**Kick-off: powered hand, small size, right side**

The clinics that sell our arms keep asking for a myoelectric prosthetic hand for small adults and teenagers. They fit it, build the socket and do the first repairs. It is a premium product: function and reliability come before cost.

**Volume:** 200 a year of this size and side.

**Size and mass**
- At most 195 mm from the wrist's bending axis to the longest fingertip, and 85 mm across the knuckles.
- At most 650 g, including the wrist and the hand's half of the coupling.

**Use**
- Fingers close round uneven objects, and the index can point alone.
- Open to closed in 1.3 s.
- The thumb changes between key grip and opposed grip within 2 s, without help from the other hand.
- 17 N of pinch between the thumb and the side of the index. A grip holds with the power off.
- 200 N hung in the crook of one closed finger, arm down and wrist straight.
- A knock, or the other hand, may push the thumb round without harm.
- The wrist bends at least 35° each way, is set by the other hand and stays put.

**Must mate with**
- The standard 36 mm quick-disconnect wrist in its 45 mm lamination ring.
- The four-pole coaxial wrist connector, rated 6 A.
- A 7.4 V pack and two electrode signals in the socket. Draw at most 4.5 A with everything stalled.

**Surroundings:** worn under a glove that keeps out dirt and splashes.

**Service:** a clinic changes a damaged finger, drive included, with hand tools.

**Our shop:** small precision milling and turning. Our finest gear hob is module 0.3 and 19 mm across. One fitter builds each hand at a bench.

The designer's answer:

## Holding is harder than gripping

A bag handle in a closed finger sits 12 mm along the first segment, and its pull passes 13 mm from the knuckle axis: 200 N × 13 mm = 2.6 N m, static. For the pinch, the thumb meets the bent index 57 mm from its own knuckle: 17 N × 57 mm = 0.97 N m, driven. The joint must therefore hold over twice what it drives, with the power off. Closing 90° in 1.3 s asks for 69°/s.

## Where six motors go

| Choice | Taken | Alternative, and why it loses |
|---|---|---|
| Finger drives | a motor inside each finger | Motors in the palm: a failed drive then means opening the palm. One shared motor: the index can't point alone without a clutch in each finger |
| Holding a grip | self-locking worm at the knuckle | Gearhead and bevels with a brake: 2.6 N m would come back on a head made for 0.15 N m |
| Middle joint | cord worked by the knuckle | A second motor: the shortest geared motor here is 34 mm, in a fingertip 36 mm long |
| Thumb swing drive | folded back over itself | In line, it would reach 41 mm from the wrist's centre, where the plate ends at 22.5 mm |

## One knuckle, used five times

A 10 mm coreless motor with a 64:1 head lies 12 mm behind the knuckle spindle. A 1:1 bevel pair turns the drive to a single-start worm, which walks round a fixed bronze sector cut as a 25-tooth wheel. That makes 1600:1.

- **Speed:** 22,000 rpm / 1600 = 13.75 rpm, or 82°/s.
- **Torque:** 0.15 N m × 0.92 (bevels) × 25 × 0.30 (worm and bushes) = 1.03 N m. I count on a peak of 0.98 N m.
- **Locking:** the lead angle is atan(0.5 / 6) = 4.8°, so the worm holds while friction stays above 0.08.
- **Bearings:** the hook load puts 2.6 N m / 6.25 mm = 416 N of thrust on a bush flange of 10.1 mm², or 41 MPa.

The steel carrier closes a box round the worm, so that its two bearings stay in line under that thrust. The sector's teeth are 0.15 mm thicker than standard, taken from the hardened worm, because the bronze is the weak side. I still estimate 360 MPa at their roots. Phosphor bronze yields at 400–450 MPa, so the sector is an age-hardened copper-nickel-tin bronze with a yield of at least 700 MPa.

The 41.8 mm motor sets the first segment: 44.5 mm from knuckle to middle joint. The little finger takes a 34.3 mm motor and is 37 mm long.

## A fingertip without a motor

A doubled braided cord runs from the sector wheel, under the motor and past a roller, into the fingertip. As the knuckle closes, the cord winds onto the wheel's hump and bends the tip by 104°. A cord can't push, so a knock on the back of the tip just folds it. An extension spring straightens it: 0.57 N on a 3.5 mm arm gives 2.0 N mm, against 0.8 N mm for the tip's own weight. Metal lugs stop the tip when it is straight, so pressing with the pad of a straight finger doesn't load the cord.

## A thumb that swings and gives way

The thumb stands on a cranked chassis that turns 95° between two bushes, on an axis leaning 10° back. The swing motor drives through 24/9 transfer gears, a 24:1 head and a 30-tooth worm wheel, 1920:1 in all: 22,000 / 1920 gives just over 68°/s. The head's 0.15 N m peak gives 0.15 × 30 × 0.30 = 1.35 N m, of which I count on 1.3 N m. The thumb's weight needs about 0.03 N m.

A worm can't be pushed back, so the wheel sits on a 10° cone, pressed there by four disc springs. The cone gives 600 N × 0.1 × 5.6 mm / sin 10° = 1.9 N m, and the springs' own rubbing brings the slip to about 2.1 N m. That is 24 N at the pad of the straight thumb. The pinch force lies in a plane through the swing axis, so it doesn't load the clutch.

## A wrist that bends round its own cable

Two steel rockers under the wrist plate turn on a 4 mm pin, ±40°. A sliding bar puts one tooth into each rocker, in any of five notches 20° apart. With the wrist straight, the hook load passes at most 10 mm from the hinge, when it hangs in the little finger: 2.0 N m, or about 100 N on each tooth. Two torsion springs centre the unlocked hand. The supply loom passes between them, 4.6 mm from the axis, so a 40° bend takes up only about 3 mm of it.

## Stall current instead of sensors

One board on the back of the palm drives all six motors and reads their currents. A stall is cut after 0.1 s and the worm keeps the grip. A motor that runs free gets the full 7.4 V. Under load it is held to a mean of 4.5 V, which is 0.91 A at stall: 6 × 4.5 × 0.91 = 24.6 W, which is 3.7 A from a drained pack at 6.6 V. Each finger's two fine leads run beside its motor, past the spindle and along a groove in its block. The thumb's leads cross the swing in a slack bow.

## Pieces for 200 hands a year

| Pieces | Material | Process, and what it asks |
|---|---|---|
| Chassis, knuckle bar, platform, blocks, housings, fingertip cores | aluminium 7075-T6 | milled, anodised; rounded inside corners |
| Gear carrier | stainless 420 | milled from one block, so the bores agree |
| Sector wheels | bronze CuNi15Sn8, age-hardened | gaps milled singly: the hob's 9.5 mm radius can't enter a throat shaped to the worm |
| Swing wheel | phosphor bronze | gaps milled singly, for the same reason |
| Worms | 16MnCr5 | turned, case-hardened, ground |
| Bevel gears | 42CrMo4 | metal injection moulded; 2,000 a year |
| Transfer gears | stainless 303, bronze | hobbed at module 0.3 |
| Spindles, joint pins | stainless 420 | turned from hardened bar, ground |
| Bearing bushes | phosphor bronze | turned |
| Knuckle caps | PA6 | injection moulded with draft; 1,000 a year |
| Fairings, palm cover, wrist collar | PA12 | printed; no tool to pay off |
| Finger and thumb tips | EPDM rubber | moulded; bonded on the fingers, screwed on the thumb |

Motors, gearheads, disc springs, coupling, connector and fasteners are bought. A short printed PA12 stub carries the lamination ring and the connector's plug.

## Building and mending

Each digit is built alone: worm into carrier, motor, sector wheel (in a finger, with its cord), spindle, cap, housing, block. The thumb's clutch is set and checked before it goes in. The platform then takes thumb, swing drive, chassis, knuckle bar, board and fingers. Each fingertip is pinned on after its finger has been screwed down. The wrist pin joins palm and wrist, and the palm cover and back fairing close last.

To change a finger, the clinic takes off the back fairing (two screws), pulls one plug and removes one screw on the palm side. Motor, worm and cord leave with the finger.

## Against the brief

- **Length:** met, 173 mm against 195 mm. **Width:** met, 73.5 mm over the fairing against 85 mm.
- **Mass:** met on estimate, 660 g less 88 g of socket parts = 572 g, with 650 g allowed; to be weighed.
- **Uneven objects, pointing:** met, one drive per finger.
- **Closing:** 1.1 s running free, and 1.2 s on a drained pack. The glove will slow it, so this is to be tested. If its drag makes the board drop to 4.5 V, closing takes at least 1.8 s and the thumb change 2.3 s, both misses: the board must keep the full voltage on up to that drag.
- **Thumb change:** 95° in 1.4 s running free, or 1.6 s on a drained pack; to be tested in the glove.
- **Pinch:** not shown. 0.98 N m / 57 mm = 17.2 N at the peak torque is only 1% over the 17 N, on an assumed friction and without the glove's drag; to be tested. If it falls short, the thumb needs a motor and head with more torque. This margin sets the height of the thumb's seat: 1 mm lower on its chassis, the pinch would be 0.98 N m / 58 mm = 16.9 N, 0.1 N short. The opposed grip allows the higher seat: the pad is 56 mm out from the thumb's knuckle there, so 1 mm only makes it meet the fingertips 1° sooner.
- **Holding without power:** the worm locks at the friction of 0.1 that I assume, with little reserve over the 0.08 it needs; to be tested with worn-in grease. The thrust also rubs on the bush flange, at a radius of 1.7 mm against the thread's 3 mm, so the knuckle should hold down to 0.08 × 3 / (3 + 1.7) = 0.05. If it creeps, the worm and its bushes need a grease with more friction, which costs pinch; holding and pinch are then tested again.
- **200 N hook:** to be tested. The sector is stressed most at the edge of the screw hole in its tail, at an estimated 400 MPa. Phosphor bronze would have little left there; the age-hardened bronze yields at 700 MPa or more, 1.75 times that stress, but it is dearer and harder to mill. The little finger needs its own test, since the load there pulls 32 mm to one side of the wrist's centre.
- **Thumb pushed round:** the clutch slips between its stops, at 1.7–2.6 N m depending on friction. Against a stop it can't help, and a hard snag goes into the chassis; what the stop arm and the chassis can take is to be worked out, then tested.
- **Wrist:** met, ±40° where 35° is asked, locked every 20°. Unlocked, a level hand sags an estimated 6–10°, the price of springs that are easy to push.
- **Coupling and connector:** met, both bought to the standard. The connector's four poles carry the 7.4 V supply, its return and the two electrode signals.
- **Current:** met, 3.7 A of the 4.5 A allowed.
- **Glove:** the hand has no seals of its own and relies on it.
- **Finger change:** met for a finger that opens, with three screws and a plug. One that has failed closed lies over its own screw: the clinic must first drive out the joint pin, cut the cord and take the tip off; to be tested.
- **Cost:** not costed.

Two smaller weak spots remain. The fingertip's return spring brushes the rubber cover in mid-travel, so the cover needs a groove there before release, and the fitter must check the thumb leads' bow at both ends of the swing.

design.py (build123d, millimetres) builds the pieces and their assembly, and ends with product, the parts list, where each made piece names the folder of its shop programs. Its other words: bodies: what moves as one, the first standing still; joins: how the copies of a body hold; joints: a tree, each at 0 in the pose drawn; stops: copies that meet at the end of a range; couples: gears, screws, belts and cables; followers: pushed along until they touch; springs: their two ends; cables: drawn only; order: each copy with the way it comes from, and how far; show: about six seconds of the product at work; stands: false if it is held, hung or bolted down; mounted: what a wall, door or bench holds; part_of: the larger machine; yearly: how many are made in a year; spec: the ratings, loads, sizes and flows of such a product; drives: what moves each axis; tools: tool points with their payload; harnesses: wires and cables with their ends, holds and runs, cut to length; tolerances: datums, sizes and fits that matter, by piece. Part 1 of 3:

FILE: design.py
"""Right myoelectric hand, extra small, on a flexion wrist and the end of its socket."""

import functools
import math

from build123d import *


# Hand frame: z from the wrist plate to the fingers, x to the thumb, y to the back of the hand.
# A digit's pieces have their origin on its knuckle spindle, with x along it, z toward the tip and y to the back.

WRIST_HEIGHT = 41.5
FINGER_PITCH, INDEX_X = 18.5, 23
FINGER_X = [INDEX_X - k * FINGER_PITCH for k in range(4)]
SEAT_Y = (-4, -4, -5, -7)  # palm face of each seat
SEAT_Z = (62, 64.5, 59.5, 54.5)  # digit screws
FINGER_L, LITTLE_L = 44.5, 37  # spindle to middle joint, along the housing
LENGTHS = (FINGER_L, FINGER_L, FINGER_L, LITTLE_L)
FINGER_OPEN, FINGER_RANGE, TIP_RATIO = 24, 90, 1.15
FLEXED = (0, 89, 89, 89)
THUMB_FOOT, THUMB_TILT = (11.5, -6, 7), 10  # where the swing axis leaves the platform
THUMB_OUT, THUMB_UP = 15.5, 29.2  # thumb spindle, from the swing axis and along it
THUMB_OPEN, THUMB_RANGE, SWUNG, SWING_RANGE = 6, 85, 37, 95

# ---- Screws: every thread, the gearheads' noses and the plungers too, is set with thread lock
PITCH = {1.6: 0.35, 2: 0.4, 2.5: 0.45, 3: 0.5, 4: 0.7, 5: 0.8}
CLEAR = {1.6: 1.8, 2: 2.2, 2.5: 2.7, 3: 3.2}
CAP_HEAD = {1.6: (3, 1.5), 2: (3.8, 1.5), 2.5: (4.5, 2), 3: (5.5, 2.5)}  # ISO 4762: head, key
SUNK_HEAD = 2.24  # ISO 10642: head over thread
PRESS, RUN = 0.02, 0.03  # reamed holes, under and over their shafts
LEAD_IN, DOWEL_D = 0.3, 2.5

# ---- Digit drive: 64:1 gearhead, 1:1 bevels, 25:1 worm; gears, bushes and pivots run in PTFE grease
MOTOR_D, MOTOR_Y, MOTOR_FACE = 10, 12, -3.5
MOTOR_L, SHORT_MOTOR_L, GEARHEAD_L = 41.8, 34.3, 17.2
NOSE_D, NOSE_PITCH, NOSE_L = 7, 0.5, 2
SHAFT_D, SHAFT_FLAT, MOTOR_SHAFT_L, JOURNAL_D, WORM_FLAT = 2, 0.5, 4.1, 2.5, 1.05
BEVEL_M, BEVEL_TEETH, BEVEL_PRESSURE, BEVEL_FACE, BEVEL_BACKLASH = 0.5, 12, 25, 1.5, 0.06
BEVEL_D, BEVEL_HUB_D, BEVEL_BOSS_D, BEVEL_FRONT, BEVEL_BACK = 6.4, 4, 3, 1.6, 3.65  # the tips pass the gearhead's thread; the hub's ends, from the apex
MODULE, WHEEL_TEETH, SECTOR_GAPS, WHEEL_W = 0.5, 25, 10, 4
THICKENED, BACKLASH = 0.15, 0.12  # the bronze teeth take their extra thickness from the hardened worm
WHEEL_TIP_R, WHEEL_ROOT_R, THROAT_R = 6.75, 5.8, 4
WORM_PITCH_D, WORM_D, WORM_ROOT_D, WORM_L = 6, 6.7, 4.8, 5
LEAD, LEAD_ANGLE = math.pi * MODULE, math.degrees(math.atan(MODULE / WORM_PITCH_D))
WORM_GAP = LEAD / 2 + THICKENED + BACKLASH
CENTRES = (MODULE * WHEEL_TEETH + WORM_PITCH_D) / 2
BUSH_D, BUSH_L, BUSH_FLANGE_D, BUSH_FLANGE = 3.5, 2, 4.4, 0.4
WINDOW = WORM_L / 2 + BUSH_FLANGE + 0.05  # half the room between the bearing limbs
WORM_SHAFT = (-WINDOW - BUSH_L + 0.1, MOTOR_Y - BEVEL_BACK, MOTOR_Y - BEVEL_FRONT)  # foot, the bevel's shoulder, tip
FOOT_D, JOURNAL_START = SHAFT_D - PRESS, 0.1 - WORM_L / 2

# ---- Knuckle
SPINDLE_D, SPINDLE_L, CLIP_X = 2.5, 10.5, 3.75
SPINDLE_SEAT = SPINDLE_D + 0.01  # a push fit: the spindle comes out to change the tendon
CLIP_GROOVE, CLIP_D, CLIP_T = 1.9, 4.5, 0.5  # DIN 6799
LUG_R, LUG_X, SLOT_X, SLOT_FLOOR = 2.6, 3.65, WHEEL_W / 2 + 0.05, -6.4
CARRIER_X, CARRIER_BACK, EAR_Y, LIMB_END = 5, -5.7, (2.35, 6.8), -12
BOX_X, BOX_Z, POCKET_X, POCKET_FLOOR = 4.25, (-11.2, -3), WORM_D / 2 + 0.1, -6.2  # a wall on each side of the worm ties its two bearing limbs together
CAP_SEAT_R, CAP_RIB_Y = 6.2, 7.2  # the carrier's plate fills the cap, whose rib comes down to here
HUMP_R, HUMP_END = 6, 2  # the wheel's hump takes up 9.5 of tendon over the finger's range
KNOT_D, KNOT_R, KNOT_ANGLE, TENDON_D = 2.8, 3.6, 41, 0.8
BLOCK_W, BLOCK_R, BLOCK_FRONT, BLOCK_BACK = 14, 5, -10, 2
BLOCK_FOOT, THUMB_BLOCK_FOOT, DIGIT_SCREW_Z = -19, -18, -24
BLOCK_FLOOR, BLOCK_ROOM, ROOM_X = -4.25, -13.5, BOX_X + 0.15  # room for the carrier
OPEN_STOP = (-1.65, -8)  # y, z of the ledge on which an opening finger stalls
TAIL_Y, TAIL_END = -8.5, -12.2
TAIL_ROOT, TAIL_FILLET = -6.1, 1.25  # a gusset joins the tail to the rim behind the screw's hole, clear of the open thumb's carrier
WHEEL_SCREW, WHEEL_SCREW_X, WHEEL_PIN = (-5.8, -5.7), 3.6, (-5.8, -10.3)
NOSE_FACET = [(5.8, -4.7, -0.4), (4.2, -9.5, -7), (7, -5, -8)]  # three points of the facet on each side of a block's nose
TENON_W, TENON_Y, TENON_L, TENON_PLAY = 7, -5, 9, 0.12
PILOT_Y, PILOT_H, PILOT_L, PILOT_R = -5.6, 6, 1.8, 1.25  # its flanks take the twist of a side load on the bent thumb
PILOT_PLAY, PILOT_HELD = 0.08, 0.02  # across the pilot; each flank, plus or minus
LEAD_GROOVE = (3.5, 6.1, -0.8)  # from x, to x, floor
LEAD_GRIP, LEAD_GRIP_AT = (1.8, 2.6, 2), (4.8, 0.5, -14)  # bore, outside, length; its middle
SEAM, SCREW_SEAT, FLANGE_END, FLANGE_Y = 3.5, 6.2, 8, 1.8
ROOT_SCREWS = [(3.5, 3.8), (-3.5, 3.8)]
SLIT = (-6, 6, 17.5, 21, FLANGE_END - 0.9, FLANGE_END)  # across the housing's back
HUMP_ROOM, KEYWAY = (-2.2, 2.2, 0, 8, SEAM, 5.8), (-2.6, 2.6, 15, 18.2, SEAM, 6.5)
CHANNEL_D, LEAD_CHANNEL, TENDON_CHANNEL = 3.2, (3.4, 8.9), (0, 7.3)
LEAD_ROOM = (8, 1.5)  # behind the motor, the leads turn to their channel from wherever its thread stops
DIGIT_R, CAP_WALL, CAP_CENTRE, CAP_RIM = 7.2, 0.9, -6.4, 3

# ---- Middle joint and tips
BARREL_R, BARREL_X, FORK_R, FORK_X = 6.1, 5.8, 5.2, (5.9, 7.3)
JOINT_PIN_D, JOINT_PIN_X, JOINT_PIN_GRIP = 2, (-7.5, 7.5), 4
FORK_THROAT = 6.45  # flat, not round the barrel
DISH_D, DISH_DEPTH, DISH_LEAN = 7.6, 0.35, 48  # round the end of the spring's slot
ROLLER_D, ROLLER_WAIST, ROLLER_L, ROLLER_Y, ROLLER_BACK, NECK_BACK = 2.8, 2.3, 3.9, 5, 9.1, 7.4
GUIDE_Y, GUIDE_R, GUIDE_BACK = 6.95, 1.5, 5.75  # the tendon's rounded guide behind the motor
SMALL_PIN_D = 1
SPRING_ROOT, SPRING_END = (3.3, 3.3), (2.3, 19)  # y, z from the middle joint
HOOK_ROOM = 1.2  # the spring's channel runs this far past the anchor pin's axis
SLOT_ROOF = 1.7  # the barrel is open to here behind its pin, so that the spring of a closed finger runs free
TENDON_Y, TENDON_BORE, FLARE_R = -0.6, 1.8, 1.1
RAMP_X, RAMP_Y = 2.2, -3  # a rounded ramp in the fork's throat lets the tendon of a closed finger pass the housing's guide
STOPPER_D, STOPPER_Z, STOPPER_FLOOR = 4, 23, -2.4  # the pocket for the knot that joins the tendon's ends
CLAMP_D, CLAMP_L, CLAMP_Z, DOG_POINT = 2.5, 5, (12, 16), (1.5, 1.25)  # the set screws that hold the tendon, ISO 4028
ANVIL_X, SQUEEZED, CLAMP_THREAD_END = 0.05 - TENDON_BORE / 2, 0.5, -0.1  # they flatten it to this on the far wall of its bore
TRACK_X, TRACK_HUB_R, TRACK_END = 4.5, 2.4, -3.4  # the recess in each side of the barrel
STOP_LUG_X, STOP_LUG_Y, STOP_LUG_Z = TRACK_X + 0.15, 1.5, 3.2  # a lug in each cheek of the fork meets a step in the barrel when the finger is straight
SPRING_D = 2.4
SPRING_WIRE, SPRING_COILS, SPRING_FREE, SPRING_TENSION = 0.25, 40, 14, 0.3  # close-wound music wire: its length inside the hooks, and initial tension in N
COVER_START = 8.5
# z, half width, palm side, back
CORE_ROWS = [(COVER_START, 4.7, -4.2, 4.6), (21, 4.3, -3.8, 3.8), (28, 2.8, -3.5, 0.6)]
TIP_ROWS = [(COVER_START, 5.8, -5.2, 5.6), (12, 5.8, -5.3, 5.6), (15.5, 5.8, -5.3, 5.5), (19, 5.8, -5.3, 5.2), (22.5, 5.7, -5.4, 4.6), (26, 5.4, -5.6, 3.6)]
END_ROWS = [(27.5, 4.7, -5.6, 2.9), (30.5, 4.6, -6.6, 1.8), (33.5, 4.5, -7.5, 0.6), (36.5, 3.7, -7.6, -1.2)]  # beyond the shoulder
TIP_PAD, PAD_BLEND = ((-4.2, 34), 48), 0.5  # a point of the flat pad, and its lean
THUMB_TUBE, THUMB_TONGUE, THUMB_SLEEVE = 42.5, 69, 30  # the tongue ends under the pad
THUMB_SCREWS, THUMB_SCREW_X, TONGUE_X, TONGUE_Y = (49, 54), 5.8, 3, 13
TIP_SPACER = (CLEAR[2], 3.2, 1.66)  # bore, outside, length
THUMB_ROWS = [(THUMB_SLEEVE, 7.4, 4.3, 19.4), (35, 7.5, 4.2, 20.3), (40, 7.5, 4.2, 20.8), (45, 7.1, 4.8, 20.8), (50, 6.5, 5.8, 20.3), (55, 6.1, 6.5, 19.5), (60, 5.9, 6.6, 18.6),
              (65, 5.7, 6.3, 17.6), (70, 5.2, 6.2, 16.5), (75, 3.9, 7, 14.8)]
THUMB_PAD = ((10.4, 71.5), 42)
THUMB_PANEL, THUMB_HOLES = (9.3, 17.2, 44, 60), [(12.8, 41), (16.8, 41)]  # y and z, on the side with the screws
THUMB_FLUTE_X = 7.1  # the panel runs on, shallower, into the housing's

# ---- Palm
PLATE = (45, 36, 14)  # wide, deep, corner radius
PLATE_T, PLATFORM_TOP, COVER_WALL, COVER_EDGE = 2, 7, 1.3, 1.6
SEAT_H, BAR_FRONT, BAR_BACK = 10, 1, 8
SEAT_BORE = 2.7  # depth of the digit screws' heads
BACK_Y, RIB_X = (11, 13.5), (-4.5, -2)  # chassis plate and rib
FLANGE_Z, FLANGE_FRONT = (53.8, 57), -2.7
BAR_SCREWS = [(FINGER_X[k] - FINGER_PITCH / 2 + aside, z) for k, (aside, z) in enumerate(((2, 64), (0, 61), (0, 57)))]  # the first stands clear of the top bush's spot face
EARS = [(-4, 3.7), (-4, 4), (-2.8, 5.2)]  # each ear's sides, from its screw
EAR_RISE, HEAD_ROOMS = 2.8, (5, 6.6, 5)  # an ear's top over its screw; the room round the screws' heads and the standoff
STANDOFF_L, FAIRING_SEAT = 10, 23.3
FOOT_SCREWS, FOOT_DOWELS = [(-3.6, 13.4), (3.6, 13.4), (-3.25, -11.8)], [(-8.1, 13.4), (8.1, 13.4)]
COVER_SCREW, COVER_BOSS_Y = (-1.7, 31), -10.5
FAIRING_SCREW, FOOT_BACK = (0, 11), 16
CABLE_HOLE, CABLE_HOLE_D = (-1, -5.5), 6
BOARD_Y, BOARD_T = 14.5, 1
BOARD_OUTLINE = [(-14, 16, 2), (11, 16, 2), (15, 34, 4), (15, 53.5, 1), (-23, 53.5, 1), (-23, 38, 4)]  # x, z
BOARD_SCREWS = [(0.5, 43), (-10.5, 19.5), (7.5, 19.5)]
SWITCH_AT, SWITCH_TURN, SWITCH_FRAME = (-19.2, -16.1, 13), -27, (9.6, 6, 0.3)
# z, little-finger edge, thumb edge, depth, corner radius, dip between the knuckles
BACK_ROWS = [(2, -24, 22.5, 18.2, 14, 0), (10, -26.3, 22.5, 20.4, 14, 0), (18, -28.8, 22.7, 22, 13.5, 0), (26, -31.2, 23.2, 23.3, 13, 0), (34, -33.7, 24.5, 24.5, 13, 0),
             (42, -36.4, 27, 25.6, 13, 0), (50, -39.5, 29.5, 26.6, 12, 0), (58, -41.2, 31.2, 27.4, 10.5, 0.2), (66, -41.5, 31.9, 28, 9.3, 0.7), (74, -41.5, 32, 28.5, 8.8, 1.5),
             (82, -41.5, 32, 28.8, 8.8, 2.2), (90, -41.5, 32, 28.7, 8.8, 2.5), (98, -41.5, 32, 26.6, 8.8, 2.5), (106, -41.5, 32, 21, 8.8, 2.5)]
PALM_ROWS = [(z, x0, x1, depth, r, 0) for (z, x0, x1, *_), (depth, r) in zip(BACK_ROWS, [(18, 14), (17.9, 14), (16.8, 14), (15, 13), (12.8, 11.5), (10.5, 9.5), (8.2, 7.5), (6, 5.5)])]
HOOD = 36.5  # top of the fairing above each digit screw

# ---- Thumb swing, along its axis
SWING_TEETH, SWING_THICKENED, SWING_WHEEL_Z, SWING_WHEEL_W = 30, 0.2, 2, 3.5
SWING_ROOT_R, SWING_ROOT_GAP, SWING_TIP_R, SWING_RIM_R = 7.05, 0.4, 8, 8.25  # the tips are hollowed round the worm, out to the rim
SWING_CENTRES = (MODULE * SWING_TEETH + WORM_PITCH_D) / 2
# Slip clutch: 600 N on the greased cone let go at 2.1 N m (1.7 to 2.6 with friction of 0.08 to 0.12), and at 1.8 N m once the cone has worn by 0.02.
CONE_D, CONE_ANGLE, SPRING_RECESS = 11.6, 10, (12.8, 0.8)
DISC_SPRING, DISC_RISE, DISCS = (6.2, 12.5, 0.35), 0.11, 4  # DIN 2093 C: bore, outside, thickness; the fitted rise, of 0.45 free; nested
CLUTCH_SHIM, CLUTCH_D, CLUTCH_PITCH, CLUTCH_NUT = (6, 12, 0.3), 5, 0.5, (8, 2.5)  # the nut, up to 2.7 high, is tight on a shoulder, and the shim sets the springs' travel
CLUTCH_Z = SWING_WHEEL_Z + SPRING_RECESS[1] - DISC_RISE - DISCS * DISC_SPRING[2]  # under the springs
CLUTCH_SHOULDER = CLUTCH_Z - CLUTCH_SHIM[2]
SPIGOT_D, SPIGOT_Z, SWING_JOURNAL_D, THREAD_RELIEF = 5, (-4.5, 10.4), 4, 0.9
SWING_BUSH_D, SWING_BUSH_FLANGE = 5.5, (7, 0.5)  # both bushes; the flange's diameter and thickness
SWING_BUSH_Z, TOP_BUSH_Z, SPOT_FACE_D, TOP_SPOT_FACE_D = (-4.45, -2.35), (46.5, 50.1), 13, 8.5  # each bush's end and seat
HUB_D, HUB_Z, HUB_PIN_D, HUB_PIN_Z = 8.4, (SWING_WHEEL_Z + SWING_WHEEL_W, 12), 2, 8
DISC_D, DISC_Z, PIVOT_D, PIVOT_COLLAR_D, PIVOT_WASHER = 11, (42, 45), 5, 7.6, (2.7, 8, 0.8)
SEAT_BACK, SEAT_X = 6.5, 5.3
ARM_R, ARM_LEAD = 12.2, 180 - SWING_RANGE  # the stop arm's reach, and the angle of its leading face
STOP_BOSS = (15.5, 6.4, 51.6)  # x, y, z of the corner of the ledge under the flange
STOP_FRONT, STOP_FOOT, STOP_X = 10, (46.5, 48), 2  # the two solid stops: the front of the strut's, the foot of each, the end of the rib's
TROUGH_Z, TROUGH_W, HOUSING_X, HOUSING_Y = 3.8, 10.4, (2, 19), (2.3, 10.2)
DRIVE_SCREWS, HOUSING_DOWELS, CASE_SCREWS = [(4, 8.4), (17, 8.4)], [(4.6, 4.4), (17, 4.4)], [(-19, -1.9), (-19, -6.6)]
SLEEVE_D, SLEEVE_L = 4, 4.1
GEARHEAD_X, TRANSFER_X, SWING_MOTOR_L, SWING_NOSE = -3.1, (-20.7, -17.3), 24, (5.5, 1.5)
TRANSFER_M, TRANSFER_PRESSURE, SWING_HEAD_RATIO = 0.3, 25, 24  # 64:1 in all, split to suit the finest hob
TRANSFER_TEETH, TRANSFER_SHAFTS = (24, 21, 9), (1.5, 1.5, 1)  # gear, idler, pinion
TRANSFER_W, TRANSFER_ROOM, TRANSFER_THINNED, MOTOR_ABOVE = 1.5, 1.8, 0.03, 10.2
LID_T, LID_SCREWS = 0.76, [(-3.3, 13.6), (3.4, 5.3)]
FAIRING_TOP, FAIRING_CHEEK, FAIRING_BOSS, INSERT = 7.1, 13.6, (4.6, -14.4), (3.2, 4)
SIDE_PLATE = [(-5.6, -16.5, 1.5), (-0.5, 0.8, 3), (13, 0.4, 2.5), (13.8, -11, 3), (3.7, -17.6, 3)]
SIDE_DIMPLES = [(3.2, -3.3), (9, -4.2), (7.3, -10), (1.5, -8.7), (0, -13.8)]
SIDE_PEGS = [(-3, -15.6), (-3, -8.6)]

# ---- Wrist
PIVOT_Z, WRIST_RANGE, LOCK_STEP = -6, 40, 20
WRIST_PIN_D, WRIST_PIN_L, WRIST_PIN_SEAT, PUNCH_D = 4, 36, 4.02, 2.6  # a push fit: the pin comes out for service
RETAINER_D, RETAINER_L = 5, 4  # the set screw that keeps it in
COLLAR_D, COLLAR_RIDGE, COLLAR_WALL, GABLE, BASE_Z = 45.6, 5.8, 1.3, 39.5, -25.5
ROCKER_R, ROCKER_X, ROCKER_SCREW_Y, NOTCH_W, NOTCH_R = 11.5, (7.9, 12.3), 6, 1.7, 9.2
LOCK_D, LOCK_Z, LOCK_X, LOCK_TRAVEL = 6, -18.4, (-23.5, 23), 5  # unlocked, it stands out on the thumb's side
WELL_R, WELL_X = 7.5, -18.2  # the well into which a fingertip follows the bar, and its floor
LOCK_BAR_D, LOCK_DETENT_X, LOCK_DIMPLE, WRIST_CABLE = LOCK_D - 0.05, 0.2, (2.4, 0.72), (0.3, -7)
PLUNGER_D, PLUNGER_L, PLUNGER_BALL, PLUNGER_LIFT = 4, 9, 2.5, 0.56  # the bar leaves a dimple at 6 N
LOOM_GRIP, LOOM_GRIP_Z = (2.6, 4.6, 6), -17  # bore, outside, length; its middle
LOCK_FLAT, LOCK_SLOT = PIVOT_Z - ROCKER_R - 0.2 - LOCK_Z, -1.4
LOCK_SLOT_W = 2.3  # clears the free end of the coiled stop pin, ISO 8750
COIL_R, COIL_WIRE, COIL_TURNS, COIL_PITCH, COIL_X, COIL_LEG, COIL_PRELOAD = 5.4, 1.2, 3.5, 1.22, 7, 7.5, 44
DRIVER_D, DRIVER_Z, SPRING_WALLS = 2, -3.4, (-15.8, -12.6)  # the rockers' pins, and the walls on which the legs rest
DRIVER_Y = COIL_R + (COIL_WIRE + DRIVER_D) / 2
DRIVER_LENGTHS = (8, 12)  # for the outer legs on the palm side and the inner legs at the back; each reaches over 2 past its leg
ARBOR_D, ARBOR_L, ARBOR_BORE, ARBOR_WAIST = 8.6, 2 * ROCKER_X[0] - 0.2, 4.1, (5.4, 3)  # the coils close in on it as they wind
ARBOR_COLLAR = (11.6, 0.5)  # diameter, width
COUPLING_D, COUPLING_Z, COUPLING_FLANGE_D, COUPLING_BORE, COUPLING_WEB = 36, (-47.5, -27.5), 40, 31.5, -36.5  # the standard quick-disconnect wrist
COUPLING_SCREWS = [(s * 11, t * 6.3) for s in (1, -1) for t in (1, -1)]
LOCK_BALLS, LOCK_BALL_D, RACE_R, RACE_Z = 20, 2.8, 17.3, -41
RING_D, RING_Z = 45, (-44, -27.6)
COAX_D, COAX_Z = 11, (-43.5, -29.5)
ARM_Z, ARM_WEB = (-58, -29.5), -49.5

X, Y, Z = Vector(1, 0, 0), Vector(0, 1, 0), Vector(0, 0, 1)
CUT, KEEP = Mode.SUBTRACT, Mode.INTERSECT


# ---- Features

def polar(r, degrees):
    return r * math.cos(math.radians(degrees)), r * math.sin(math.radians(degrees))


def facing(at, way, x_dir=None):
    return Plane(origin=at, z_dir=way, x_dir=x_dir).location


def outline(points):
    """A face through corners (u, v) or (u, v, radius)."""
    face = Face(Wire.make_polygon([p[:2] for p in points]))
    for p in points:
        if len(p) > 2:
            face = face.fillet_2d(p[2], [face.vertices().sort_by_distance((*p[:2], 0))[0]])
    return face


def prism(axis, shape, start, end, mode=Mode.ADD):
    """Extrudes corners or a face, drawn in (y, z), (x, z) or (x, y), along x, y or z."""
    plane, way = {"x": (Plane.YZ, X), "y": (Plane.XZ, Y), "z": (Plane.XY, Z)}[axis]
    face = outline(shape) if isinstance(shape, list) else shape
    extrude(Pos(way * start) * (plane * face), end - start, dir=way, mode=mode)


def corners(u0, u1, v0, v1, r):
    return [(u0, v0, r), (u1, v0, r), (u1, v1, r), (u0, v1, r)]


def block(x0, x1, y0, y1, z0, z1, mode=Mode.ADD):
    with Locations(((x0 + x1) / 2, (y0 + y1) / 2, (z0 + z1) / 2)):
        Box(abs(x1 - x0), abs(y1 - y0), abs(z1 - z0), mode=mode)


def rod(at, way, d, length, mode=Mode.ADD):
    with Locations(facing(at, way)):
        Cylinder(d / 2, length, align=(Align.CENTER, Align.CENTER, Align.MIN), mode=mode)


def hole(at, way, d, depth):
    rod(at, way, d, depth, CUT)


def sink(at, way, d, depth):
    with Locations(facing(at, way)):
        Cone(d / 2, 0, depth, align=(Align.CENTER, Align.CENTER, Align.MIN), mode=CUT)


def reamed(at, way, d, depth):
    """A fitting bore, with a lead-in at its mouth."""
    hole(at, way, d, depth)
    sink(at, way, d + 2 * LEAD_IN, d / 2 + LEAD_IN)


def tapped(at, way, d, depth):
    """A blind thread, with the tap drill's run-out under it."""
    hole(at, way, d, depth)
    hole(at, way, d - PITCH[d], depth + 2 * PITCH[d])


def doweled(at, way, depth):
    """A blind seat that slides on a dowel, with the drill's run-out under it."""
    reamed(at, way, DOWEL_D + RUN, depth)
    hole(at, way, DOWEL_D - 0.1, depth + 0.6)


def countersunk(at, way, d, depth):
    hole(at, way, CLEAR[d], depth)
    sink(at, way, SUNK_HEAD * d, SUNK_HEAD * d / 2)


def turned(profile, mode=Mode.ADD):
    """Revolves corners (r, z) about z."""
    revolve(Plane.XZ * outline(profile), Axis.Z, mode=mode)


def relief(d, z):
    """The groove in which a thread about z runs out at its shoulder."""
    turned([(d / 2, z), (d, z), (d, z + THREAD_RELIEF), (d / 2, z + THREAD_RELIEF)], CUT)


def flare(at, d, r):
    """Rounds the mouth of a bore that runs along z from there."""
    lip = outline([(0, 0), (d / 2 + r + 0.02, 0), (d / 2 + r + 0.02, 0.01), (d / 2, 0.01, r), (d / 2, r + 0.1), (0, r + 0.1)])
    revolve(Pos(at) * Pos(0, 0, -0.01) * (Plane.XZ * lip), Axis(at, Z), mode=CUT)


def pin_profile(d, z0, z1, edge):
    r = d / 2
    return [(0, z0), (r - edge, z0), (r, z0 + edge), (r, z1 - edge), (r - edge, z1), (0, z1)]


def half_gap(module, teeth, r, thinned, pressure=20):
    """Half the angle of the gap between involute teeth at radius r, in degrees."""
    pitch_r, pressure = module * teeth / 2, math.radians(pressure)
    here = math.acos(min(1, pitch_r * math.cos(pressure) / r))
    return math.degrees((math.pi * module / 2 + thinned) / (2 * pitch_r) + math.tan(here) - here - math.tan(pressure) + pressure)


def oval(z, half, y0, y1, fullness=2.5):
    """A full oval across z."""
    def swell(v):
        return math.copysign(abs(v) ** (2 / fullness), v)
    ring = [polar(1, 22.5 * k) for k in range(16)]
    return Face(Wire([Edge.make_spline([Vector(half * swell(c), (y0 + y1) / 2 + (y1 - y0) / 2 * swell(s), z) for c, s in ring], periodic=True)]))


def flatten(pad):
    """Cuts the flat pad on a tip."""
    (y, z), lean = pad
    with Locations(Location((0, y, z), (lean, 0, 0))):
        Box(30, 30, 12, align=(Align.CENTER, Align.CENTER, Align.MIN), mode=CUT)


# ---- Digit drive

def make_gear_carrier():
    """Bored block: the gearhead's plate, a closed box round the worm, and lugs on the spindle."""
    with BuildPart() as carrier:
        low = -WINDOW - BUSH_L
        prism("x", [(low, LIMB_END), (low, -7.4), polar(LUG_R, 159), (EAR_Y[0], LUG_R), (EAR_Y[1], LUG_R), (EAR_Y[1], LIMB_END)], -BOX_X, BOX_X)
        rod((-LUG_X, 0, 0), X, 2 * LUG_R, 2 * LUG_X)
        block(-LUG_X, LUG_X, 0, EAR_Y[0], 0, LUG_R)
        fillet(carrier.edges().filter_by(Axis.Y).group_by(Axis.Z)[0], 1.6)
        for side in ((LUG_X, 6), (-6, -LUG_X)):
            prism("x", corners(-9, EAR_Y[0], BOX_Z[1], 9, 1.6), *side, CUT)  # room for the spindle's clips
        block(-CARRIER_X, CARRIER_X, *EAR_Y, CARRIER_BACK, SEAM)
        top = MOTOR_Y + CAP_SEAT_R
        prism("z", [(-CAP_SEAT_R, EAR_Y[1]), (CAP_SEAT_R, EAR_Y[1]), (CAP_SEAT_R, top, CAP_SEAT_R - 0.1), (-CAP_SEAT_R, top, CAP_SEAT_R - 0.1)], CARRIER_BACK, MOTOR_FACE)
        block(-LUG_X, LUG_X, EAR_Y[1], EAR_Y[1] + 1.6, CARRIER_BACK - 1.6, CARRIER_BACK)
        prism("x", corners(EAR_Y[1], 20, -15, CARRIER_BACK, 1.6), -6, 6, CUT)
        prism("x", corners(-WINDOW, WINDOW, -15, BOX_Z[0], 1.6), -6, 6, CUT)
        prism("z", corners(-POCKET_X, POCKET_X, -WINDOW, WINDOW, 1.25), LIMB_END, POCKET_FLOOR, CUT)
        prism("z", corners(-SLOT_X, SLOT_X, -8, EAR_Y[1] + 1.1, 1.6), SLOT_FLOOR, 6, CUT)
        reamed((LUG_X, 0, 0), -X, SPINDLE_SEAT, 2 * LUG_X)
        hole((0, -8, -CENTRES), Y, BUSH_D - PRESS, 16)
        hole((0, MOTOR_Y, -8), Z, NOSE_D, 6)
        for x, y in ROOT_SCREWS:
            tapped((x, y, SEAM), -Z, 1.6, 4)
    return carrier.part


def gap_flank(r):
    """A point of the sector wheel's flank: out along the middle of its gap, and across."""
    return polar(r, half_gap(MODULE, WHEEL_TEETH, r, -THICKENED))


# Each gap has x outward and z along the axis of its throat, which leans with the worm's thread
GAPS = [Rot(180 + (k - 0.5) * 360 / WHEEL_TEETH, 0, 0) * facing((0, 0, 0), -Y, Z) * Rot(-LEAD_ANGLE, 0, 0) for k in range(SECTOR_GAPS)]
THROAT_AXIS = WHEEL_ROOT_R + THROAT_R


def sector_blank():
    """The rim for the teeth at the back, the tendon's hump and keyhole on top, and a tail for the block."""
    def at(r, angle):
        return polar(r, angle)[::-1]

    with BuildPart() as blank:
        with BuildSketch(Plane.YZ) as side:
            with BuildLine():
                first, last = (-math.sqrt(WHEEL_TIP_R ** 2 - TAIL_ROOT ** 2), TAIL_ROOT), KNOT_ANGLE + 7.5
                RadiusArc(first, at(WHEEL_TIP_R, last), -WHEEL_TIP_R)
                Line(at(WHEEL_TIP_R, last), at(HUMP_R, last - 3))
                RadiusArc(at(HUMP_R, last - 3), at(HUMP_R, HUMP_END), -HUMP_R)
                Line(at(HUMP_R, HUMP_END), at(LUG_R, -62))
                RadiusArc(at(LUG_R, -62), at(LUG_R, -99), -LUG_R)
                Polyline(at(LUG_R, -99), (-4, -0.4), (-8.7, -5.9), (TAIL_Y, -6.4), (TAIL_Y, TAIL_END), (BLOCK_FLOOR, TAIL_END))
                FilletPolyline((BLOCK_FLOOR, TAIL_END), (BLOCK_FLOOR, TAIL_ROOT), first, radius=TAIL_FILLET)
            make_face()
            with Locations(Location(at(KNOT_R, KNOT_ANGLE), 90 - KNOT_ANGLE)):
                Circle(KNOT_D / 2, mode=CUT)
                Rectangle(3, TENDON_D + 0.1, align=(Align.MIN, Align.CENTER), mode=CUT)
            for angle, r in ((KNOT_ANGLE - 4, 0.8), (HUMP_END, 1.2)):
                fillet(side.vertices().sort_by_distance((*at(HUMP_R, angle), 0))[0], r)
        extrude(amount=WHEEL_W / 2, both=True)
        reamed((WHEEL_W / 2, 0, 0), -X, SPINDLE_D + RUN, WHEEL_W)
        hole((-3, *WHEEL_SCREW), X, 1.65, 6)
        hole((-3, *WHEEL_PIN), X, 1.5, 6)
    return blank.part


def make_sector_wheel():
    """Fixed worm wheel, throated and cut to the worm's lead."""
    flank = [gap_flank(r) for r in (WHEEL_ROOT_R, 5.9, 6.1, 6.35, 6.6, WHEEL_TIP_R + 0.1)]
    other = [(u, -v) for u, v in flank]
    with BuildPart() as gap:
        with BuildSketch(Plane.XZ):
            with BuildLine():
                Spline(*flank)
                Spline(*other)
                Line(flank[0], other[0])
                Line(flank[-1], other[-1])
            make_face()
        revolve(axis=Axis((THROAT_AXIS, 0, 0), Z))
    with BuildPart() as wheel:
        add(sector_blank())
        with Locations(*GAPS):
            add(gap.part.rotate(Axis((THROAT_AXIS, 0, 0), Z), 180), mode=CUT)
    return wheel.part


def spindle_profile():
    r, groove, end = SPINDLE_D / 2, CLIP_GROOVE / 2, SPINDLE_L / 2
    half = [(r, CLIP_X), (groove, CLIP_X), (groove, CLIP_X + 0.6), (r, CLIP_X + 0.6), (r, end - 0.3), (r - 0.2, end), (0, end)]
    return [(a, -z) for a, z in half[::-1]] + half


def make_spindle():
    with BuildPart() as spindle:
        turned(spindle_profile())
    return spindle.part


def flatted_bore(d, flat):
    """The section of a bore that slides on a shaft with a flat."""
    with BuildSketch() as bore:
        Circle((d + RUN) / 2)
        with Locations((flat + RUN / 2, 0)):
            Rectangle(d, d, align=(Align.MIN, Align.CENTER), mode=CUT)
    return bore.sketch.face()


WORM_BLANK = [(r, s * z) for s in (1, -1) for r, z in [(0, WORM_L / 2), (WORM_ROOT_D / 2 - 0.1, WORM_L / 2), (WORM_D / 2, WORM_L / 2 - 0.8)][::s]]  # the chamfers trim the thread's ends


def make_worm():
    """Single start, right hand, 4.8 degrees of lead: it locks itself."""
    def side(r):
        return WORM_GAP / 2 + (r - WORM_PITCH_D / 2) * math.tan(math.radians(20))
    inner, outer = WORM_ROOT_D / 2, WORM_D / 2 + 0.2
    section = Plane.XZ * outline([(inner, -side(inner)), (outer, -side(outer)), (outer, side(outer)), (inner, side(inner))])
    groove = Solid.sweep(section, Wire([Edge.make_helix(LEAD, LEAD, WORM_PITCH_D / 2)]), is_frenet=True)
    with BuildPart() as worm:
        revolve(Plane.YZ * outline(WORM_BLANK), Axis.Z)
        for k in range(-3, 3):
            add(Pos(0, 0, k * LEAD) * groove, mode=CUT)
        prism("z", flatted_bore(JOURNAL_D, WORM_FLAT), -WORM_L, WORM_L, CUT)
    return worm.part


def make_worm_shaft():
    """Slides through the worm until the end of its long flat meets it; the thin foot runs in the far bush."""
    with BuildPart() as shaft:
        foot, shoulder, tip = WORM_SHAFT
        turned(pin_profile(FOOT_D, foot, 0, 0.2))
        turned(pin_profile(SHAFT_D, 0, tip, 0.2))
        rod((0, 0, JOURNAL_START), Z, JOURNAL_D, shoulder - JOURNAL_START)
        block(WORM_FLAT, 2, -2, 2, foot, WORM_L / 2, CUT)
        block(SHAFT_FLAT, 2, -2, 2, shoulder, tip, CUT)
    return shaft.part


def bush_profile(bore, d, z0, flange_d, z1, z2):
    return [(bore / 2, z0), (d / 2 - 0.15, z0), (d / 2, z0 + 0.3), (d / 2, z1), (flange_d / 2, z1), (flange_d / 2, z2), (bore / 2, z2)]


WORM_BUSH = bush_profile(JOURNAL_D + RUN + PRESS, BUSH_D, -BUSH_L, BUSH_FLANGE_D, 0, BUSH_FLANGE)  # a bush's bore closes by its press
FOOT_BUSH = bush_profile(FOOT_D + RUN + PRESS, BUSH_D, -BUSH_L, BUSH_FLANGE_D, 0, BUSH_FLANGE)


def make_worm_bush():
    with BuildPart() as bush:
        turned(WORM_BUSH)
    return bush.part


def make_foot_bush():
    with BuildPart() as bush:
        turned(FOOT_BUSH)
    return bush.part


def on_cone(height, share=1.0):
    """(r, z) of a point on the bevel's back cone, that far above the pitch cone; share draws it in toward the apex."""
    r, lift = BEVEL_M * BEVEL_TEETH / 2, height * math.sqrt(0.5)
    return (r + lift) * share, (r - lift) * share


def make_bevel_gear():
    """Mitre gear with its apex at the origin."""
    cone, virtual = BEVEL_M * BEVEL_TEETH * math.sqrt(0.5), BEVEL_TEETH * math.sqrt(2)
    toe, tip, root = 1 - BEVEL_FACE / cone, 0.9 * BEVEL_M, -1.2 * BEVEL_M

    def gap(share):
        flank = [polar(cone + h, half_gap(BEVEL_M, virtual, cone + h, BEVEL_BACKLASH, BEVEL_PRESSURE)) for h in (root + 0.12, root / 2, 0, tip / 2, tip + 0.1)]
        flank = [(cone + root, 0.07), (cone + root + 0.03, 0.15), *flank]  # rounded root
        points = [(on_cone(u - cone, share), side * v * share) for side in (1, -1) for u, v in flank[::side]]
        return Face(Wire.make_polygon([(r, v, z) for (r, z), v in points]))

    with BuildPart() as gear:
        heel, front = on_cone(root - 0.15), on_cone(root - 0.1, toe)
        turned([(0, BEVEL_FRONT), (BEVEL_BOSS_D / 2, BEVEL_FRONT), front, on_cone(tip, toe), on_cone(tip), heel, (BEVEL_HUB_D / 2, BEVEL_BACK), (0, BEVEL_BACK)])
        rod((0, 0, 0), Z, BEVEL_D, BEVEL_BACK, KEEP)
        prism("z", flatted_bore(SHAFT_D + 0.02, SHAFT_FLAT + 0.01), 0, BEVEL_BACK, CUT)
        cutter = loft([gap(toe - 0.1), gap(1.1)], ruled=True, mode=Mode.PRIVATE)
        with PolarLocations(0, BEVEL_TEETH):
            add(cutter, mode=CUT)
    return gear.part


def make_gearmotor(length):
    with BuildPart() as motor:
        r = MOTOR_D / 2
        turned([(SHAFT_D / 2 + 0.02, 2), (SHAFT_D / 2 + 0.02, -NOSE_L), (NOSE_D / 2, -NOSE_L), (NOSE_D / 2, 0), (r, 0), (r, GEARHEAD_L - 0.2), (r - 0.2, GEARHEAD_L),
                (r, GEARHEAD_L + 0.2), (r, length - 0.8), (r - 0.8, length), (0, length), (0, 2)])
    return motor.part


def make_gearmotor_shaft():
    with BuildPart() as shaft:
        turned(pin_profile(SHAFT_D, -MOTOR_SHAFT_L, 1.95, 0.2))
        block(SHAFT_FLAT, 2, -2, 2, -MOTOR_SHAFT_L, -NOSE_L, CUT)
    return shaft.part


# ---- Knuckle

def seat_section(x=0.0, front=BLOCK_FRONT, back=BLOCK_BACK):
    return [(x - BLOCK_W / 2, front, BLOCK_R), (x + BLOCK_W / 2, front, BLOCK_R), (x + BLOCK_W / 2, back), (x - BLOCK_W / 2, back)]

def block_body(foot):
    """What the finger and thumb blocks share: sloped nose, the wheel's slot, room for the worm and a groove for the leads."""
    with BuildPart() as body:
        half, slot = BLOCK_W / 2, WHEEL_W / 2 + 0.01
        prism("z", seat_section(), foot, 0)
        prism("x", [(BLOCK_FRONT, foot), (BLOCK_FRONT, -7), (-4.7, -0.4), (-3.2, -0.4), (-3.2, -2.6), (BLOCK_BACK, -11), (BLOCK_BACK, foot)], -half, half, KEEP)
        for s in (1, -1):
            prism("y", [(s * half, -7), (s * 6.2, -0.4, 1.5), (s * 3, -0.4), (s * 3, 1), (s * half, 1)], -11, 3, CUT)
            a, b, c = (Vector(s * x, y, z) for x, y, z in NOSE_FACET)
            split(bisect_by=Plane(a, z_dir=s * (b - a).cross(c - a)), keep=Keep.BOTTOM)
        prism("y", [(-slot, -0.4 - LEAD_IN), (slot, -0.4 - LEAD_IN), (slot + 1, 0.6 - LEAD_IN), (-slot - 1, 0.6 - LEAD_IN)], -11, 3, CUT)
        prism("y", corners(-ROOM_X, ROOM_X, BLOCK_ROOM, 5, 1.3), BLOCK_FLOOR, 3, CUT)
        block(*LEAD_GROOVE, 3, foot, 0, CUT)
        block(2, ROOM_X, LEAD_GROOVE[2], 3, BLOCK_ROOM, 0, CUT)
        prism("y", corners(-slot, slot, TAIL_END - 1.3, 5, 1.3), TAIL_Y, 3, CUT)
        prism("y", corners(-slot, slot, -7.4, 5, 0.85), -11, TAIL_Y, CUT)
        hole((half, *WHEEL_SCREW), -X, 3.3, half - WHEEL_SCREW_X)
        hole((half, *WHEEL_SCREW), -X, 1.65, half)
        hole((0, *WHEEL_SCREW), -X, 1.6, half)
        hole((-half, *WHEEL_PIN), X, 1.5, half + 4.5)
    return body.part


def make_knuckle_block():
    with BuildPart() as knuckle:
        add(block_body(BLOCK_FOOT))
        for s in (1, -1):
            block(s * (WHEEL_W / 2 + 0.01), s * ROOM_X, BLOCK_FLOOR, OPEN_STOP[0], BLOCK_ROOM, OPEN_STOP[1])
        half, end = (TENON_W - TENON_PLAY) / 2, BLOCK_FOOT - TENON_L
        prism("y", [(-half, BLOCK_FOOT), (-half, end, 1), (half, end, 1), (half, BLOCK_FOOT)], TENON_Y, BLOCK_BACK - 0.2)
        hole((0, TENON_Y, DIGIT_SCREW_Z), Y, 2.5, 8)
    return knuckle.part


def make_thumb_block():
    with BuildPart() as knuckle:
        add(block_body(THUMB_BLOCK_FOOT))
        end, x, y = THUMB_BLOCK_FOOT - PILOT_L, (TENON_W - PILOT_PLAY) / 2, (PILOT_H - PILOT_PLAY) / 2
        prism("z", corners(-x, x, PILOT_Y - y, PILOT_Y + y, PILOT_R + 0.05), end, THUMB_BLOCK_FOOT)
        chamfer(knuckle.faces().sort_by(Axis.Z)[0].edges(), LEAD_IN)
        hole((0, PILOT_Y, end), Z, 2.5, PILOT_L + 5.3)
        for y, z in SIDE_PEGS:
            hole((BLOCK_W / 2, y, z), -X, 2, 1.8)
    return knuckle.part


def cap_body(inset):
    """The cap's outside, or with an inset the room in it; the skirt has draft."""
    r, low = DIGIT_R - inset, CAP_RIM - inset
    with BuildPart() as body:
        with BuildSketch(Plane.XY.offset(CAP_CENTRE), mode=Mode.PRIVATE) as half:
            with BuildLine():
                x, y = polar(r, 1)
                Polyline((0, MOTOR_Y + r), (0, low), (x + (MOTOR_Y + y - low) * math.tan(math.radians(1)), low), (x, MOTOR_Y + y))
                CenterArc((0, MOTOR_Y), r, 1, 89)
            make_face()
        revolve(half.sketch, Axis((0, 0, CAP_CENTRE), Y), 180)
        for face in (half.sketch, half.sketch.mirror(Plane.YZ)):
            extrude(face, SEAM - 0.1 - CAP_CENTRE + inset, dir=Z)
    return body.part


def cap_tab():
    """Lies between the motor and the roof of the housing's keyway."""
    with BuildPart() as tab:
        under, roof, end = MOTOR_Y + MOTOR_D / 2 + 0.1, KEYWAY[3] - 0.05, KEYWAY[5] - 0.2
        prism("x", [(under, MOTOR_FACE + 0.5), (under, end), (roof - LEAD_IN, end), (roof, end - LEAD_IN), (roof, SEAM - 0.1), (18.7, SEAM - 0.1), (18.7, MOTOR_FACE + 0.5)], -1.7, 1.7)
    return tab.part


def cap_rib():
    """Arches over the motor and down both its sides, behind the carrier's plate: the cap can neither slide off nor tip up."""
    with BuildPart() as rib:
        r, slot, top = DIGIT_R - CAP_WALL / 2, MOTOR_D / 2 + 0.1, MOTOR_Y + DIGIT_R
        prism("z", [(-r, CAP_RIB_Y), (r, CAP_RIB_Y), (r, MOTOR_Y + r, r - 0.1), (-r, MOTOR_Y + r, r - 0.1)], MOTOR_FACE, MOTOR_FACE + 2)
        prism("z", [(-slot - 0.2, 0), (slot + 0.2, 0), (slot, MOTOR_Y + slot, slot - 0.1), (-slot, MOTOR_Y + slot, slot - 0.1)], MOTOR_FACE, MOTOR_FACE + 2, CUT)
        prism("x", [(CAP_RIB_Y, MOTOR_FACE + 0.13), (CAP_RIB_Y, MOTOR_FACE + 0.9), (top, MOTOR_FACE + 1.1), (top, MOTOR_FACE + 0.01)], -8, 8, KEEP)
    return rib.part


def make_knuckle_cap():
    with BuildPart() as cap:
        add(cap_body(0))
        add(cap_body(CAP_WALL), mode=CUT)
        add(cap_rib())
        add(cap_tab())
    return cap.part


# ---- Housings and tips

def tube_section(z, half, palm, corner):
    """Round at the back, squarer on the palm side, where the tendon and the leads run."""
    with BuildSketch(Plane.XY.offset(z)) as section:
        with BuildLine():
            FilletPolyline((-half, MOTOR_Y), (-half, palm), (half, palm), (half, MOTOR_Y), radius=corner)
            CenterArc((0, MOTOR_Y), half, 0, 180)
        make_face()
    return section.sketch.face()


def tube(end, palm=4.9, corner=4.4):
    with BuildPart() as body:
        loft([tube_section(FLANGE_END, DIGIT_R - 0.15, 4.9, 6.4), tube_section(end, 6, palm, corner)], ruled=True)
    return body.part


def housing_root(motor_length):
    """Flange, screw seats, motor bore, the leads' channel and the keyway for the cap's tab."""
    with BuildSketch() as flange:
        add(outline([(-DIGIT_R, MOTOR_Y), (-DIGIT_R, 6), (-5.8, FLANGE_Y, 1.8), (5.8, FLANGE_Y, 1.8), (DIGIT_R, 6), (DIGIT_R, MOTOR_Y)]))
        with Locations((0, MOTOR_Y)):
            Circle(DIGIT_R)
    prism("z", flange.sketch, SEAM, FLANGE_END)
    for x, y in ROOT_SCREWS:
        block(math.copysign(1.8, x), 3 * x, 0, 5.5, SCREW_SEAT, FLANGE_END + 1, CUT)
        hole((x, y, SEAM), Z, CLEAR[1.6], SCREW_SEAT - SEAM)
    block(*HUMP_ROOM, CUT)
    block(*SLIT, CUT)
    prism("z", corners(*KEYWAY[:4], 0.85), *KEYWAY[4:], CUT)
    depth = MOTOR_FACE + motor_length + 0.1 - SEAM
    hole((0, MOTOR_Y, SEAM), Z, MOTOR_D + 0.1, depth)
    hole((0, MOTOR_Y, SEAM), Z, LEAD_ROOM[0], depth + LEAD_ROOM[1])
    hole((*LEAD_CHANNEL, SEAM), Z, CHANNEL_D, depth + LEAD_ROOM[1])


def lug_track():
    """The recess round the hub on each side of a barrel, in which the fork's lug runs up to the step."""
    with BuildSketch() as track:
        add(outline([(-9, TRACK_END), (STOP_LUG_Y, TRACK_END), (STOP_LUG_Y, 9), (-9, 9)]))
        Circle(TRACK_HUB_R, mode=CUT)
        Rectangle(2 * TRACK_HUB_R, 9, align=(Align.CENTER, Align.MAX), mode=CUT)
        for corner in ((STOP_LUG_Y, TRACK_HUB_R), (-TRACK_HUB_R, TRACK_END)):
            fillet(track.vertices().sort_by_distance((*corner, 0))[0], 0.85)
    return track.sketch.face()


def finger_housing(length):
    with BuildPart() as dish:
        rod((0, MOTOR_Y, length), (0, *polar(1, 90 - DISH_LEAN)), DISH_D, 8)
        hole((-8, MOTOR_Y, length), X, 2 * (BARREL_R - DISH_DEPTH), 16)
    with BuildPart() as housing:
        add(tube(length))
        neck, roller, guide = length - NECK_BACK, length - ROLLER_BACK, length - GUIDE_BACK
        motor_length, window = MOTOR_L + length - FINGER_L, ROLLER_L / 2 + 0.1
        block(-8, 8, 0, GUIDE_Y, neck, length + 1, CUT)
        for s in (1, -1):
            block(s * BARREL_X, s * 9, 0, 21, neck, length + 1, CUT)
        with BuildPart(facing((0, MOTOR_Y, length), X)) as barrel:
            Cylinder(BARREL_R, 2 * BARREL_X)
            fillet(barrel.edges().filter_by(GeomType.CIRCLE), 1.5)
        prism("x", [(6.9, roller - 1.6), (ROLLER_Y - 1.6, roller - 1.6, 1.5), (ROLLER_Y - 1.6, roller + 1.6, 1.5), (6.9, roller + 1.6)], -3.2, 3.2)
        housing_root(motor_length)
        add(dish.part, mode=CUT)
        for side in ((TRACK_X, 9), (-9, -TRACK_X)):
            prism("x", Pos(MOTOR_Y, length) * lug_track(), *side, CUT)
        prism("y", corners(-1.5, 1.5, length + 1.5, length + 10, 1.45), 0, 21, CUT)  # slot for the spring
        prism("y", corners(-1.5, 1.5, guide + 1.9, length + 10, 1.2), 0, MOTOR_Y + SLOT_ROOF, CUT)  # and for the tendon
        prism("x", [(0, roller - 2.6), (GUIDE_Y, roller - 2.6), (GUIDE_Y, guide, GUIDE_R), (GUIDE_Y + 1.15, guide + 3), (GUIDE_Y + 1.15, length - 1), (0, length - 1)], -window, window, CUT)
        block(-window, window, 0, MOTOR_Y, roller - 2.6, MOTOR_FACE + motor_length + 0.1, CUT)
        hole((*TENDON_CHANNEL, SEAM), Z, CHANNEL_D, roller - SEAM)
        flare((*TENDON_CHANNEL, HUMP_ROOM[5]), CHANNEL_D, 0.55)
        reamed((-BARREL_X, MOTOR_Y, length), X, JOINT_PIN_D, 2 * BARREL_X)
        hole((-8, MOTOR_Y + SPRING_ROOT[0], length + SPRING_ROOT[1]), X, SMALL_PIN_D, 16)
        hole((-4, ROLLER_Y, roller), X, SMALL_PIN_D, 8)
    return housing.part


def make_finger_housing():
    return finger_housing(FINGER_L)


def make_little_housing():
    return finger_housing(LITTLE_L)


def thumb_stem():
    """The thumb's tube and the tongue that carries its tip."""
    with BuildPart() as stem:
        add(tube(THUMB_TUBE, 5.9, 3.3))
        for side in ((6.2, 9), (-9, -6.2)):
            prism("x", corners(6.5, 16.5, 13, THUMB_TUBE + 3, 3), *side, CUT)  # sunk panels
        palm, back = TONGUE_Y - 3.5, TONGUE_Y + 3.5
        prism("x", [(palm, THUMB_TUBE), (palm, THUMB_TONGUE, 2.4), (back - 2, THUMB_TONGUE, 2.4), (back, THUMB_SCREWS[1] + 3), (back, THUMB_TUBE)], -TONGUE_X, TONGUE_X)
    return stem.part


def make_thumb_housing():
    with BuildPart() as housing:
        add(thumb_stem())
        housing_root(MOTOR_L)
        for z in THUMB_SCREWS:
            hole((-4, TONGUE_Y, z), X, 2, 8)
    return housing.part


def thumb_skin():
    with BuildPart() as skin:
        loft([oval(*row) for row in THUMB_ROWS])
        flatten(THUMB_PAD)
        prism("x", corners(*THUMB_PANEL, 3), THUMB_SCREW_X, 9, CUT)
        block(THUMB_FLUTE_X, 9, *THUMB_PANEL[:2], THUMB_SLEEVE, THUMB_SCREWS[0], CUT)
        for y, z in THUMB_HOLES:
            hole((2, y, z), X, 2, 7)
        for z in THUMB_SCREWS:
            sink((THUMB_SCREW_X, TONGUE_Y, z), -X, SUNK_HEAD * 2, SUNK_HEAD)
            hole((THUMB_SCREW_X, TONGUE_Y, z), -X, TIP_SPACER[1], THUMB_SCREW_X - TONGUE_X)
    return skin.part


def make_thumb_tip():
    with BuildPart() as tip:
        add(thumb_skin())
        add(thumb_stem(), mode=CUT)
    return tip.part


def tip_peg():
    with BuildPart() as peg:
        loft([oval(*row) for row in CORE_ROWS], ruled=True)
    return peg.part


def make_fingertip_core():
    """Origin on the middle joint: a fork with stop lugs outside the housing's barrel, and a peg for the cover, in which the tendon is knotted and clamped."""
    with BuildPart() as core:
        rod((-FORK_X[1], 0, 0), X, 2 * FORK_R, 2 * FORK_X[1])
        block(-FORK_X[1], FORK_X[1], -FORK_R, FORK_R, 0, COVER_START)
        fillet(core.edges().filter_by(lambda e: abs(e.center().X) > FORK_X[1] - 0.1), 0.7)
        prism("x", [(-FORK_R, 1), (-4.2, COVER_START), (-6, COVER_START)], -9, 9, CUT)
        for s in (1, -1):
            prism("y", [(s * FORK_X[1], 5.8), (s * 5.7, COVER_START), (s * 8, COVER_START)], -9, 9, CUT)
        prism("y", corners(-FORK_X[0], FORK_X[0], -9, FORK_THROAT, 1.2), -9, 9, CUT)
        for s in (1, -1):
            block(s * STOP_LUG_X, s * FORK_X[0], -STOP_LUG_Y, STOP_LUG_Y, STOP_LUG_Z, FORK_THROAT)
        add(tip_peg())
        prism("y", corners(-1.45, 1.45, 0, SPRING_END[1] + HOOK_ROOM, 1.2), SPRING_END[0] - 1.3, 6, CUT)  # spring channel
        hole((0, TENDON_Y, 0), Z, TENDON_BORE, STOPPER_Z)
        hole((0, STOPPER_FLOOR, STOPPER_Z), Y, STOPPER_D, 9)
        flare((0, TENDON_Y, FORK_THROAT), TENDON_BORE, FLARE_R)
        prism("x", [(0, 0), (0, FORK_THROAT), (RAMP_Y, FORK_THROAT, FLARE_R), (RAMP_Y - 2, FORK_THROAT + 2), (RAMP_Y - 2, 0)], -RAMP_X, RAMP_X, CUT)
        for z in CLAMP_Z:
            hole((ANVIL_X, TENDON_Y, z), X, CLAMP_D - PITCH[CLAMP_D], 7)
            hole((CLAMP_THREAD_END, TENDON_Y, z), X, CLAMP_D, 7)
        hole((-9, 0, 0), X, JOINT_PIN_D + RUN, 18)
        hole((-9, *SPRING_END), X, SMALL_PIN_D, 18)
    return core.part


def tip_skin():
    with BuildPart() as skin:
        for rows in (TIP_ROWS, (TIP_ROWS[-1], END_ROWS[0]), END_ROWS):
            loft([oval(*row) for row in rows])
        flatten(TIP_PAD)
        fillet(skin.faces().filter_by(GeomType.PLANE).sort_by(Axis.Z)[-2:].edges(), PAD_BLEND)
        for z in CLAMP_Z:
            hole((2, TENDON_Y, z), X, CLEAR[CLAMP_D], 6)
    return skin.part


def make_tip_cover():
    with BuildPart() as cover:
        add(tip_skin())
        add(tip_peg(), mode=CUT)
    return cover.part


def make_joint_pin():
    """Its thicker middle passes the fork's bore and presses into the barrel."""
    with BuildPart() as pin:
        turned(pin_profile(JOINT_PIN_D, *JOINT_PIN_X, 0.2))
        rod((0, 0, -JOINT_PIN_GRIP), Z, JOINT_PIN_D + PRESS, 2 * JOINT_PIN_GRIP)
    return pin.part


ROLLER = [(0.55, -ROLLER_L / 2), (ROLLER_D / 2, -ROLLER_L / 2), (ROLLER_WAIST / 2, -0.5), (ROLLER_WAIST / 2, 0.5), (ROLLER_D / 2, ROLLER_L / 2), (0.55, ROLLER_L / 2)]


def make_roller():
    with BuildPart() as roller:
        turned(ROLLER)
    return roller.part


def make_return_spring(length):
    with BuildPart() as spring:
        rod((0, 0, 0), Z, SPRING_D, length)
        hole((0, 0, 0), Z, SPRING_D - 2 * SPRING_WIRE, length)
    return spring.part


# ---- Palm

SWING_AXIS = Pos(THUMB_FOOT) * Rot(-THUMB_TILT, 0, 0)
SWING_WORM = (SWING_AXIS * Pos(0, SWING_CENTRES, SWING_WHEEL_Z + SWING_WHEEL_W / 2)).position
SWITCH = Pos(SWITCH_AT) * Rot(0, 0, SWITCH_TURN) * Rot(90, 0, 0) * Pos(0, 0, -5.7)


def on_swing_axis(z):
    """A point of the swing axis and the axis's direction, in the hand frame."""
    return (SWING_AXIS * Pos(0, 0, z)).position, Plane(SWING_AXIS).z_dir


def plate_outline(inset=0.0):
    w, d, r = PLATE
    return corners(inset - w / 2, w / 2 - inset, inset - d / 2, d / 2 - inset, r - inset)


ROCKER_SCREWS = [(s * sum(ROCKER_X) / 2, t * ROCKER_SCREW_Y) for s in (1, -1) for t in (1, -1)]


def make_wrist_plate():
    with BuildPart() as plate:
        prism("z", plate_outline(), 0, PLATE_T)
        hole((*CABLE_HOLE, 0), Z, CABLE_HOLE_D, PLATE_T)
        for x, y in ROCKER_SCREWS:
            countersunk((x, y, PLATE_T), -Z, 2.5, PLATE_T)
        for x, y in FOOT_SCREWS:
            countersunk((x, y, 0), Z, 2.5, PLATE_T)
        for x, y in DRIVE_SCREWS + CASE_SCREWS + [FAIRING_BOSS]:
            countersunk((x, y, 0), Z, 2, PLATE_T)
        for x, y in FOOT_DOWELS + HOUSING_DOWELS:
            reamed((x, y, 0), Z, DOWEL_D + RUN, PLATE_T)
    return plate.part


def make_platform():
    """Its edge shows under the thumb; elsewhere it steps back for the covers."""
    with BuildPart() as platform:
        prism("z", plate_outline(), PLATE_T, PLATFORM_TOP)
        block(COVER_EDGE + 0.2, 30, -30, -0.2, 0, 10, KEEP)
        prism("z", plate_outline(COVER_WALL + 0.3), PLATE_T, PLATFORM_TOP)
        block(-30, 30, SWING_WORM.Y - TROUGH_W / 2, SWING_WORM.Y + TROUGH_W / 2, TROUGH_Z, 10, CUT)  # trough for the swing drive
        block(0, COVER_EDGE + 1.6, -30, COVER_WALL + 0.3 - PLATE[1] / 2, PLATFORM_TOP - 1.8, 10, CUT)  # notch at the palm cover's corner
        hole(*on_swing_axis(-8), SWING_BUSH_D - PRESS, 12)
        hole(*on_swing_axis(SWING_BUSH_Z[1]), SPOT_FACE_D, 5)
        hole((*CABLE_HOLE, 0), Z, CABLE_HOLE_D, 10)
        for x, y in FOOT_SCREWS:
            hole((x, y, 0), Z, CLEAR[2.5], 10)
        for x, y in DRIVE_SCREWS + CASE_SCREWS + [FAIRING_BOSS]:
            hole((x, y, 0), Z, CLEAR[2], 10)
        for x, y in FOOT_DOWELS + HOUSING_DOWELS:
            reamed((x, y, PLATE_T), Z, DOWEL_D - PRESS, 10)
    return platform.part


CABLE_BUSH = bush_profile(5, CABLE_HOLE_D + 0.06, 0, 7.2, PLATFORM_TOP, PLATFORM_TOP + 0.8)


def make_cable_bush():
    """Lines the loom's hole through the wrist plate and the platform"""
    with BuildPart() as bush:
        turned(CABLE_BUSH)
    return bush.part
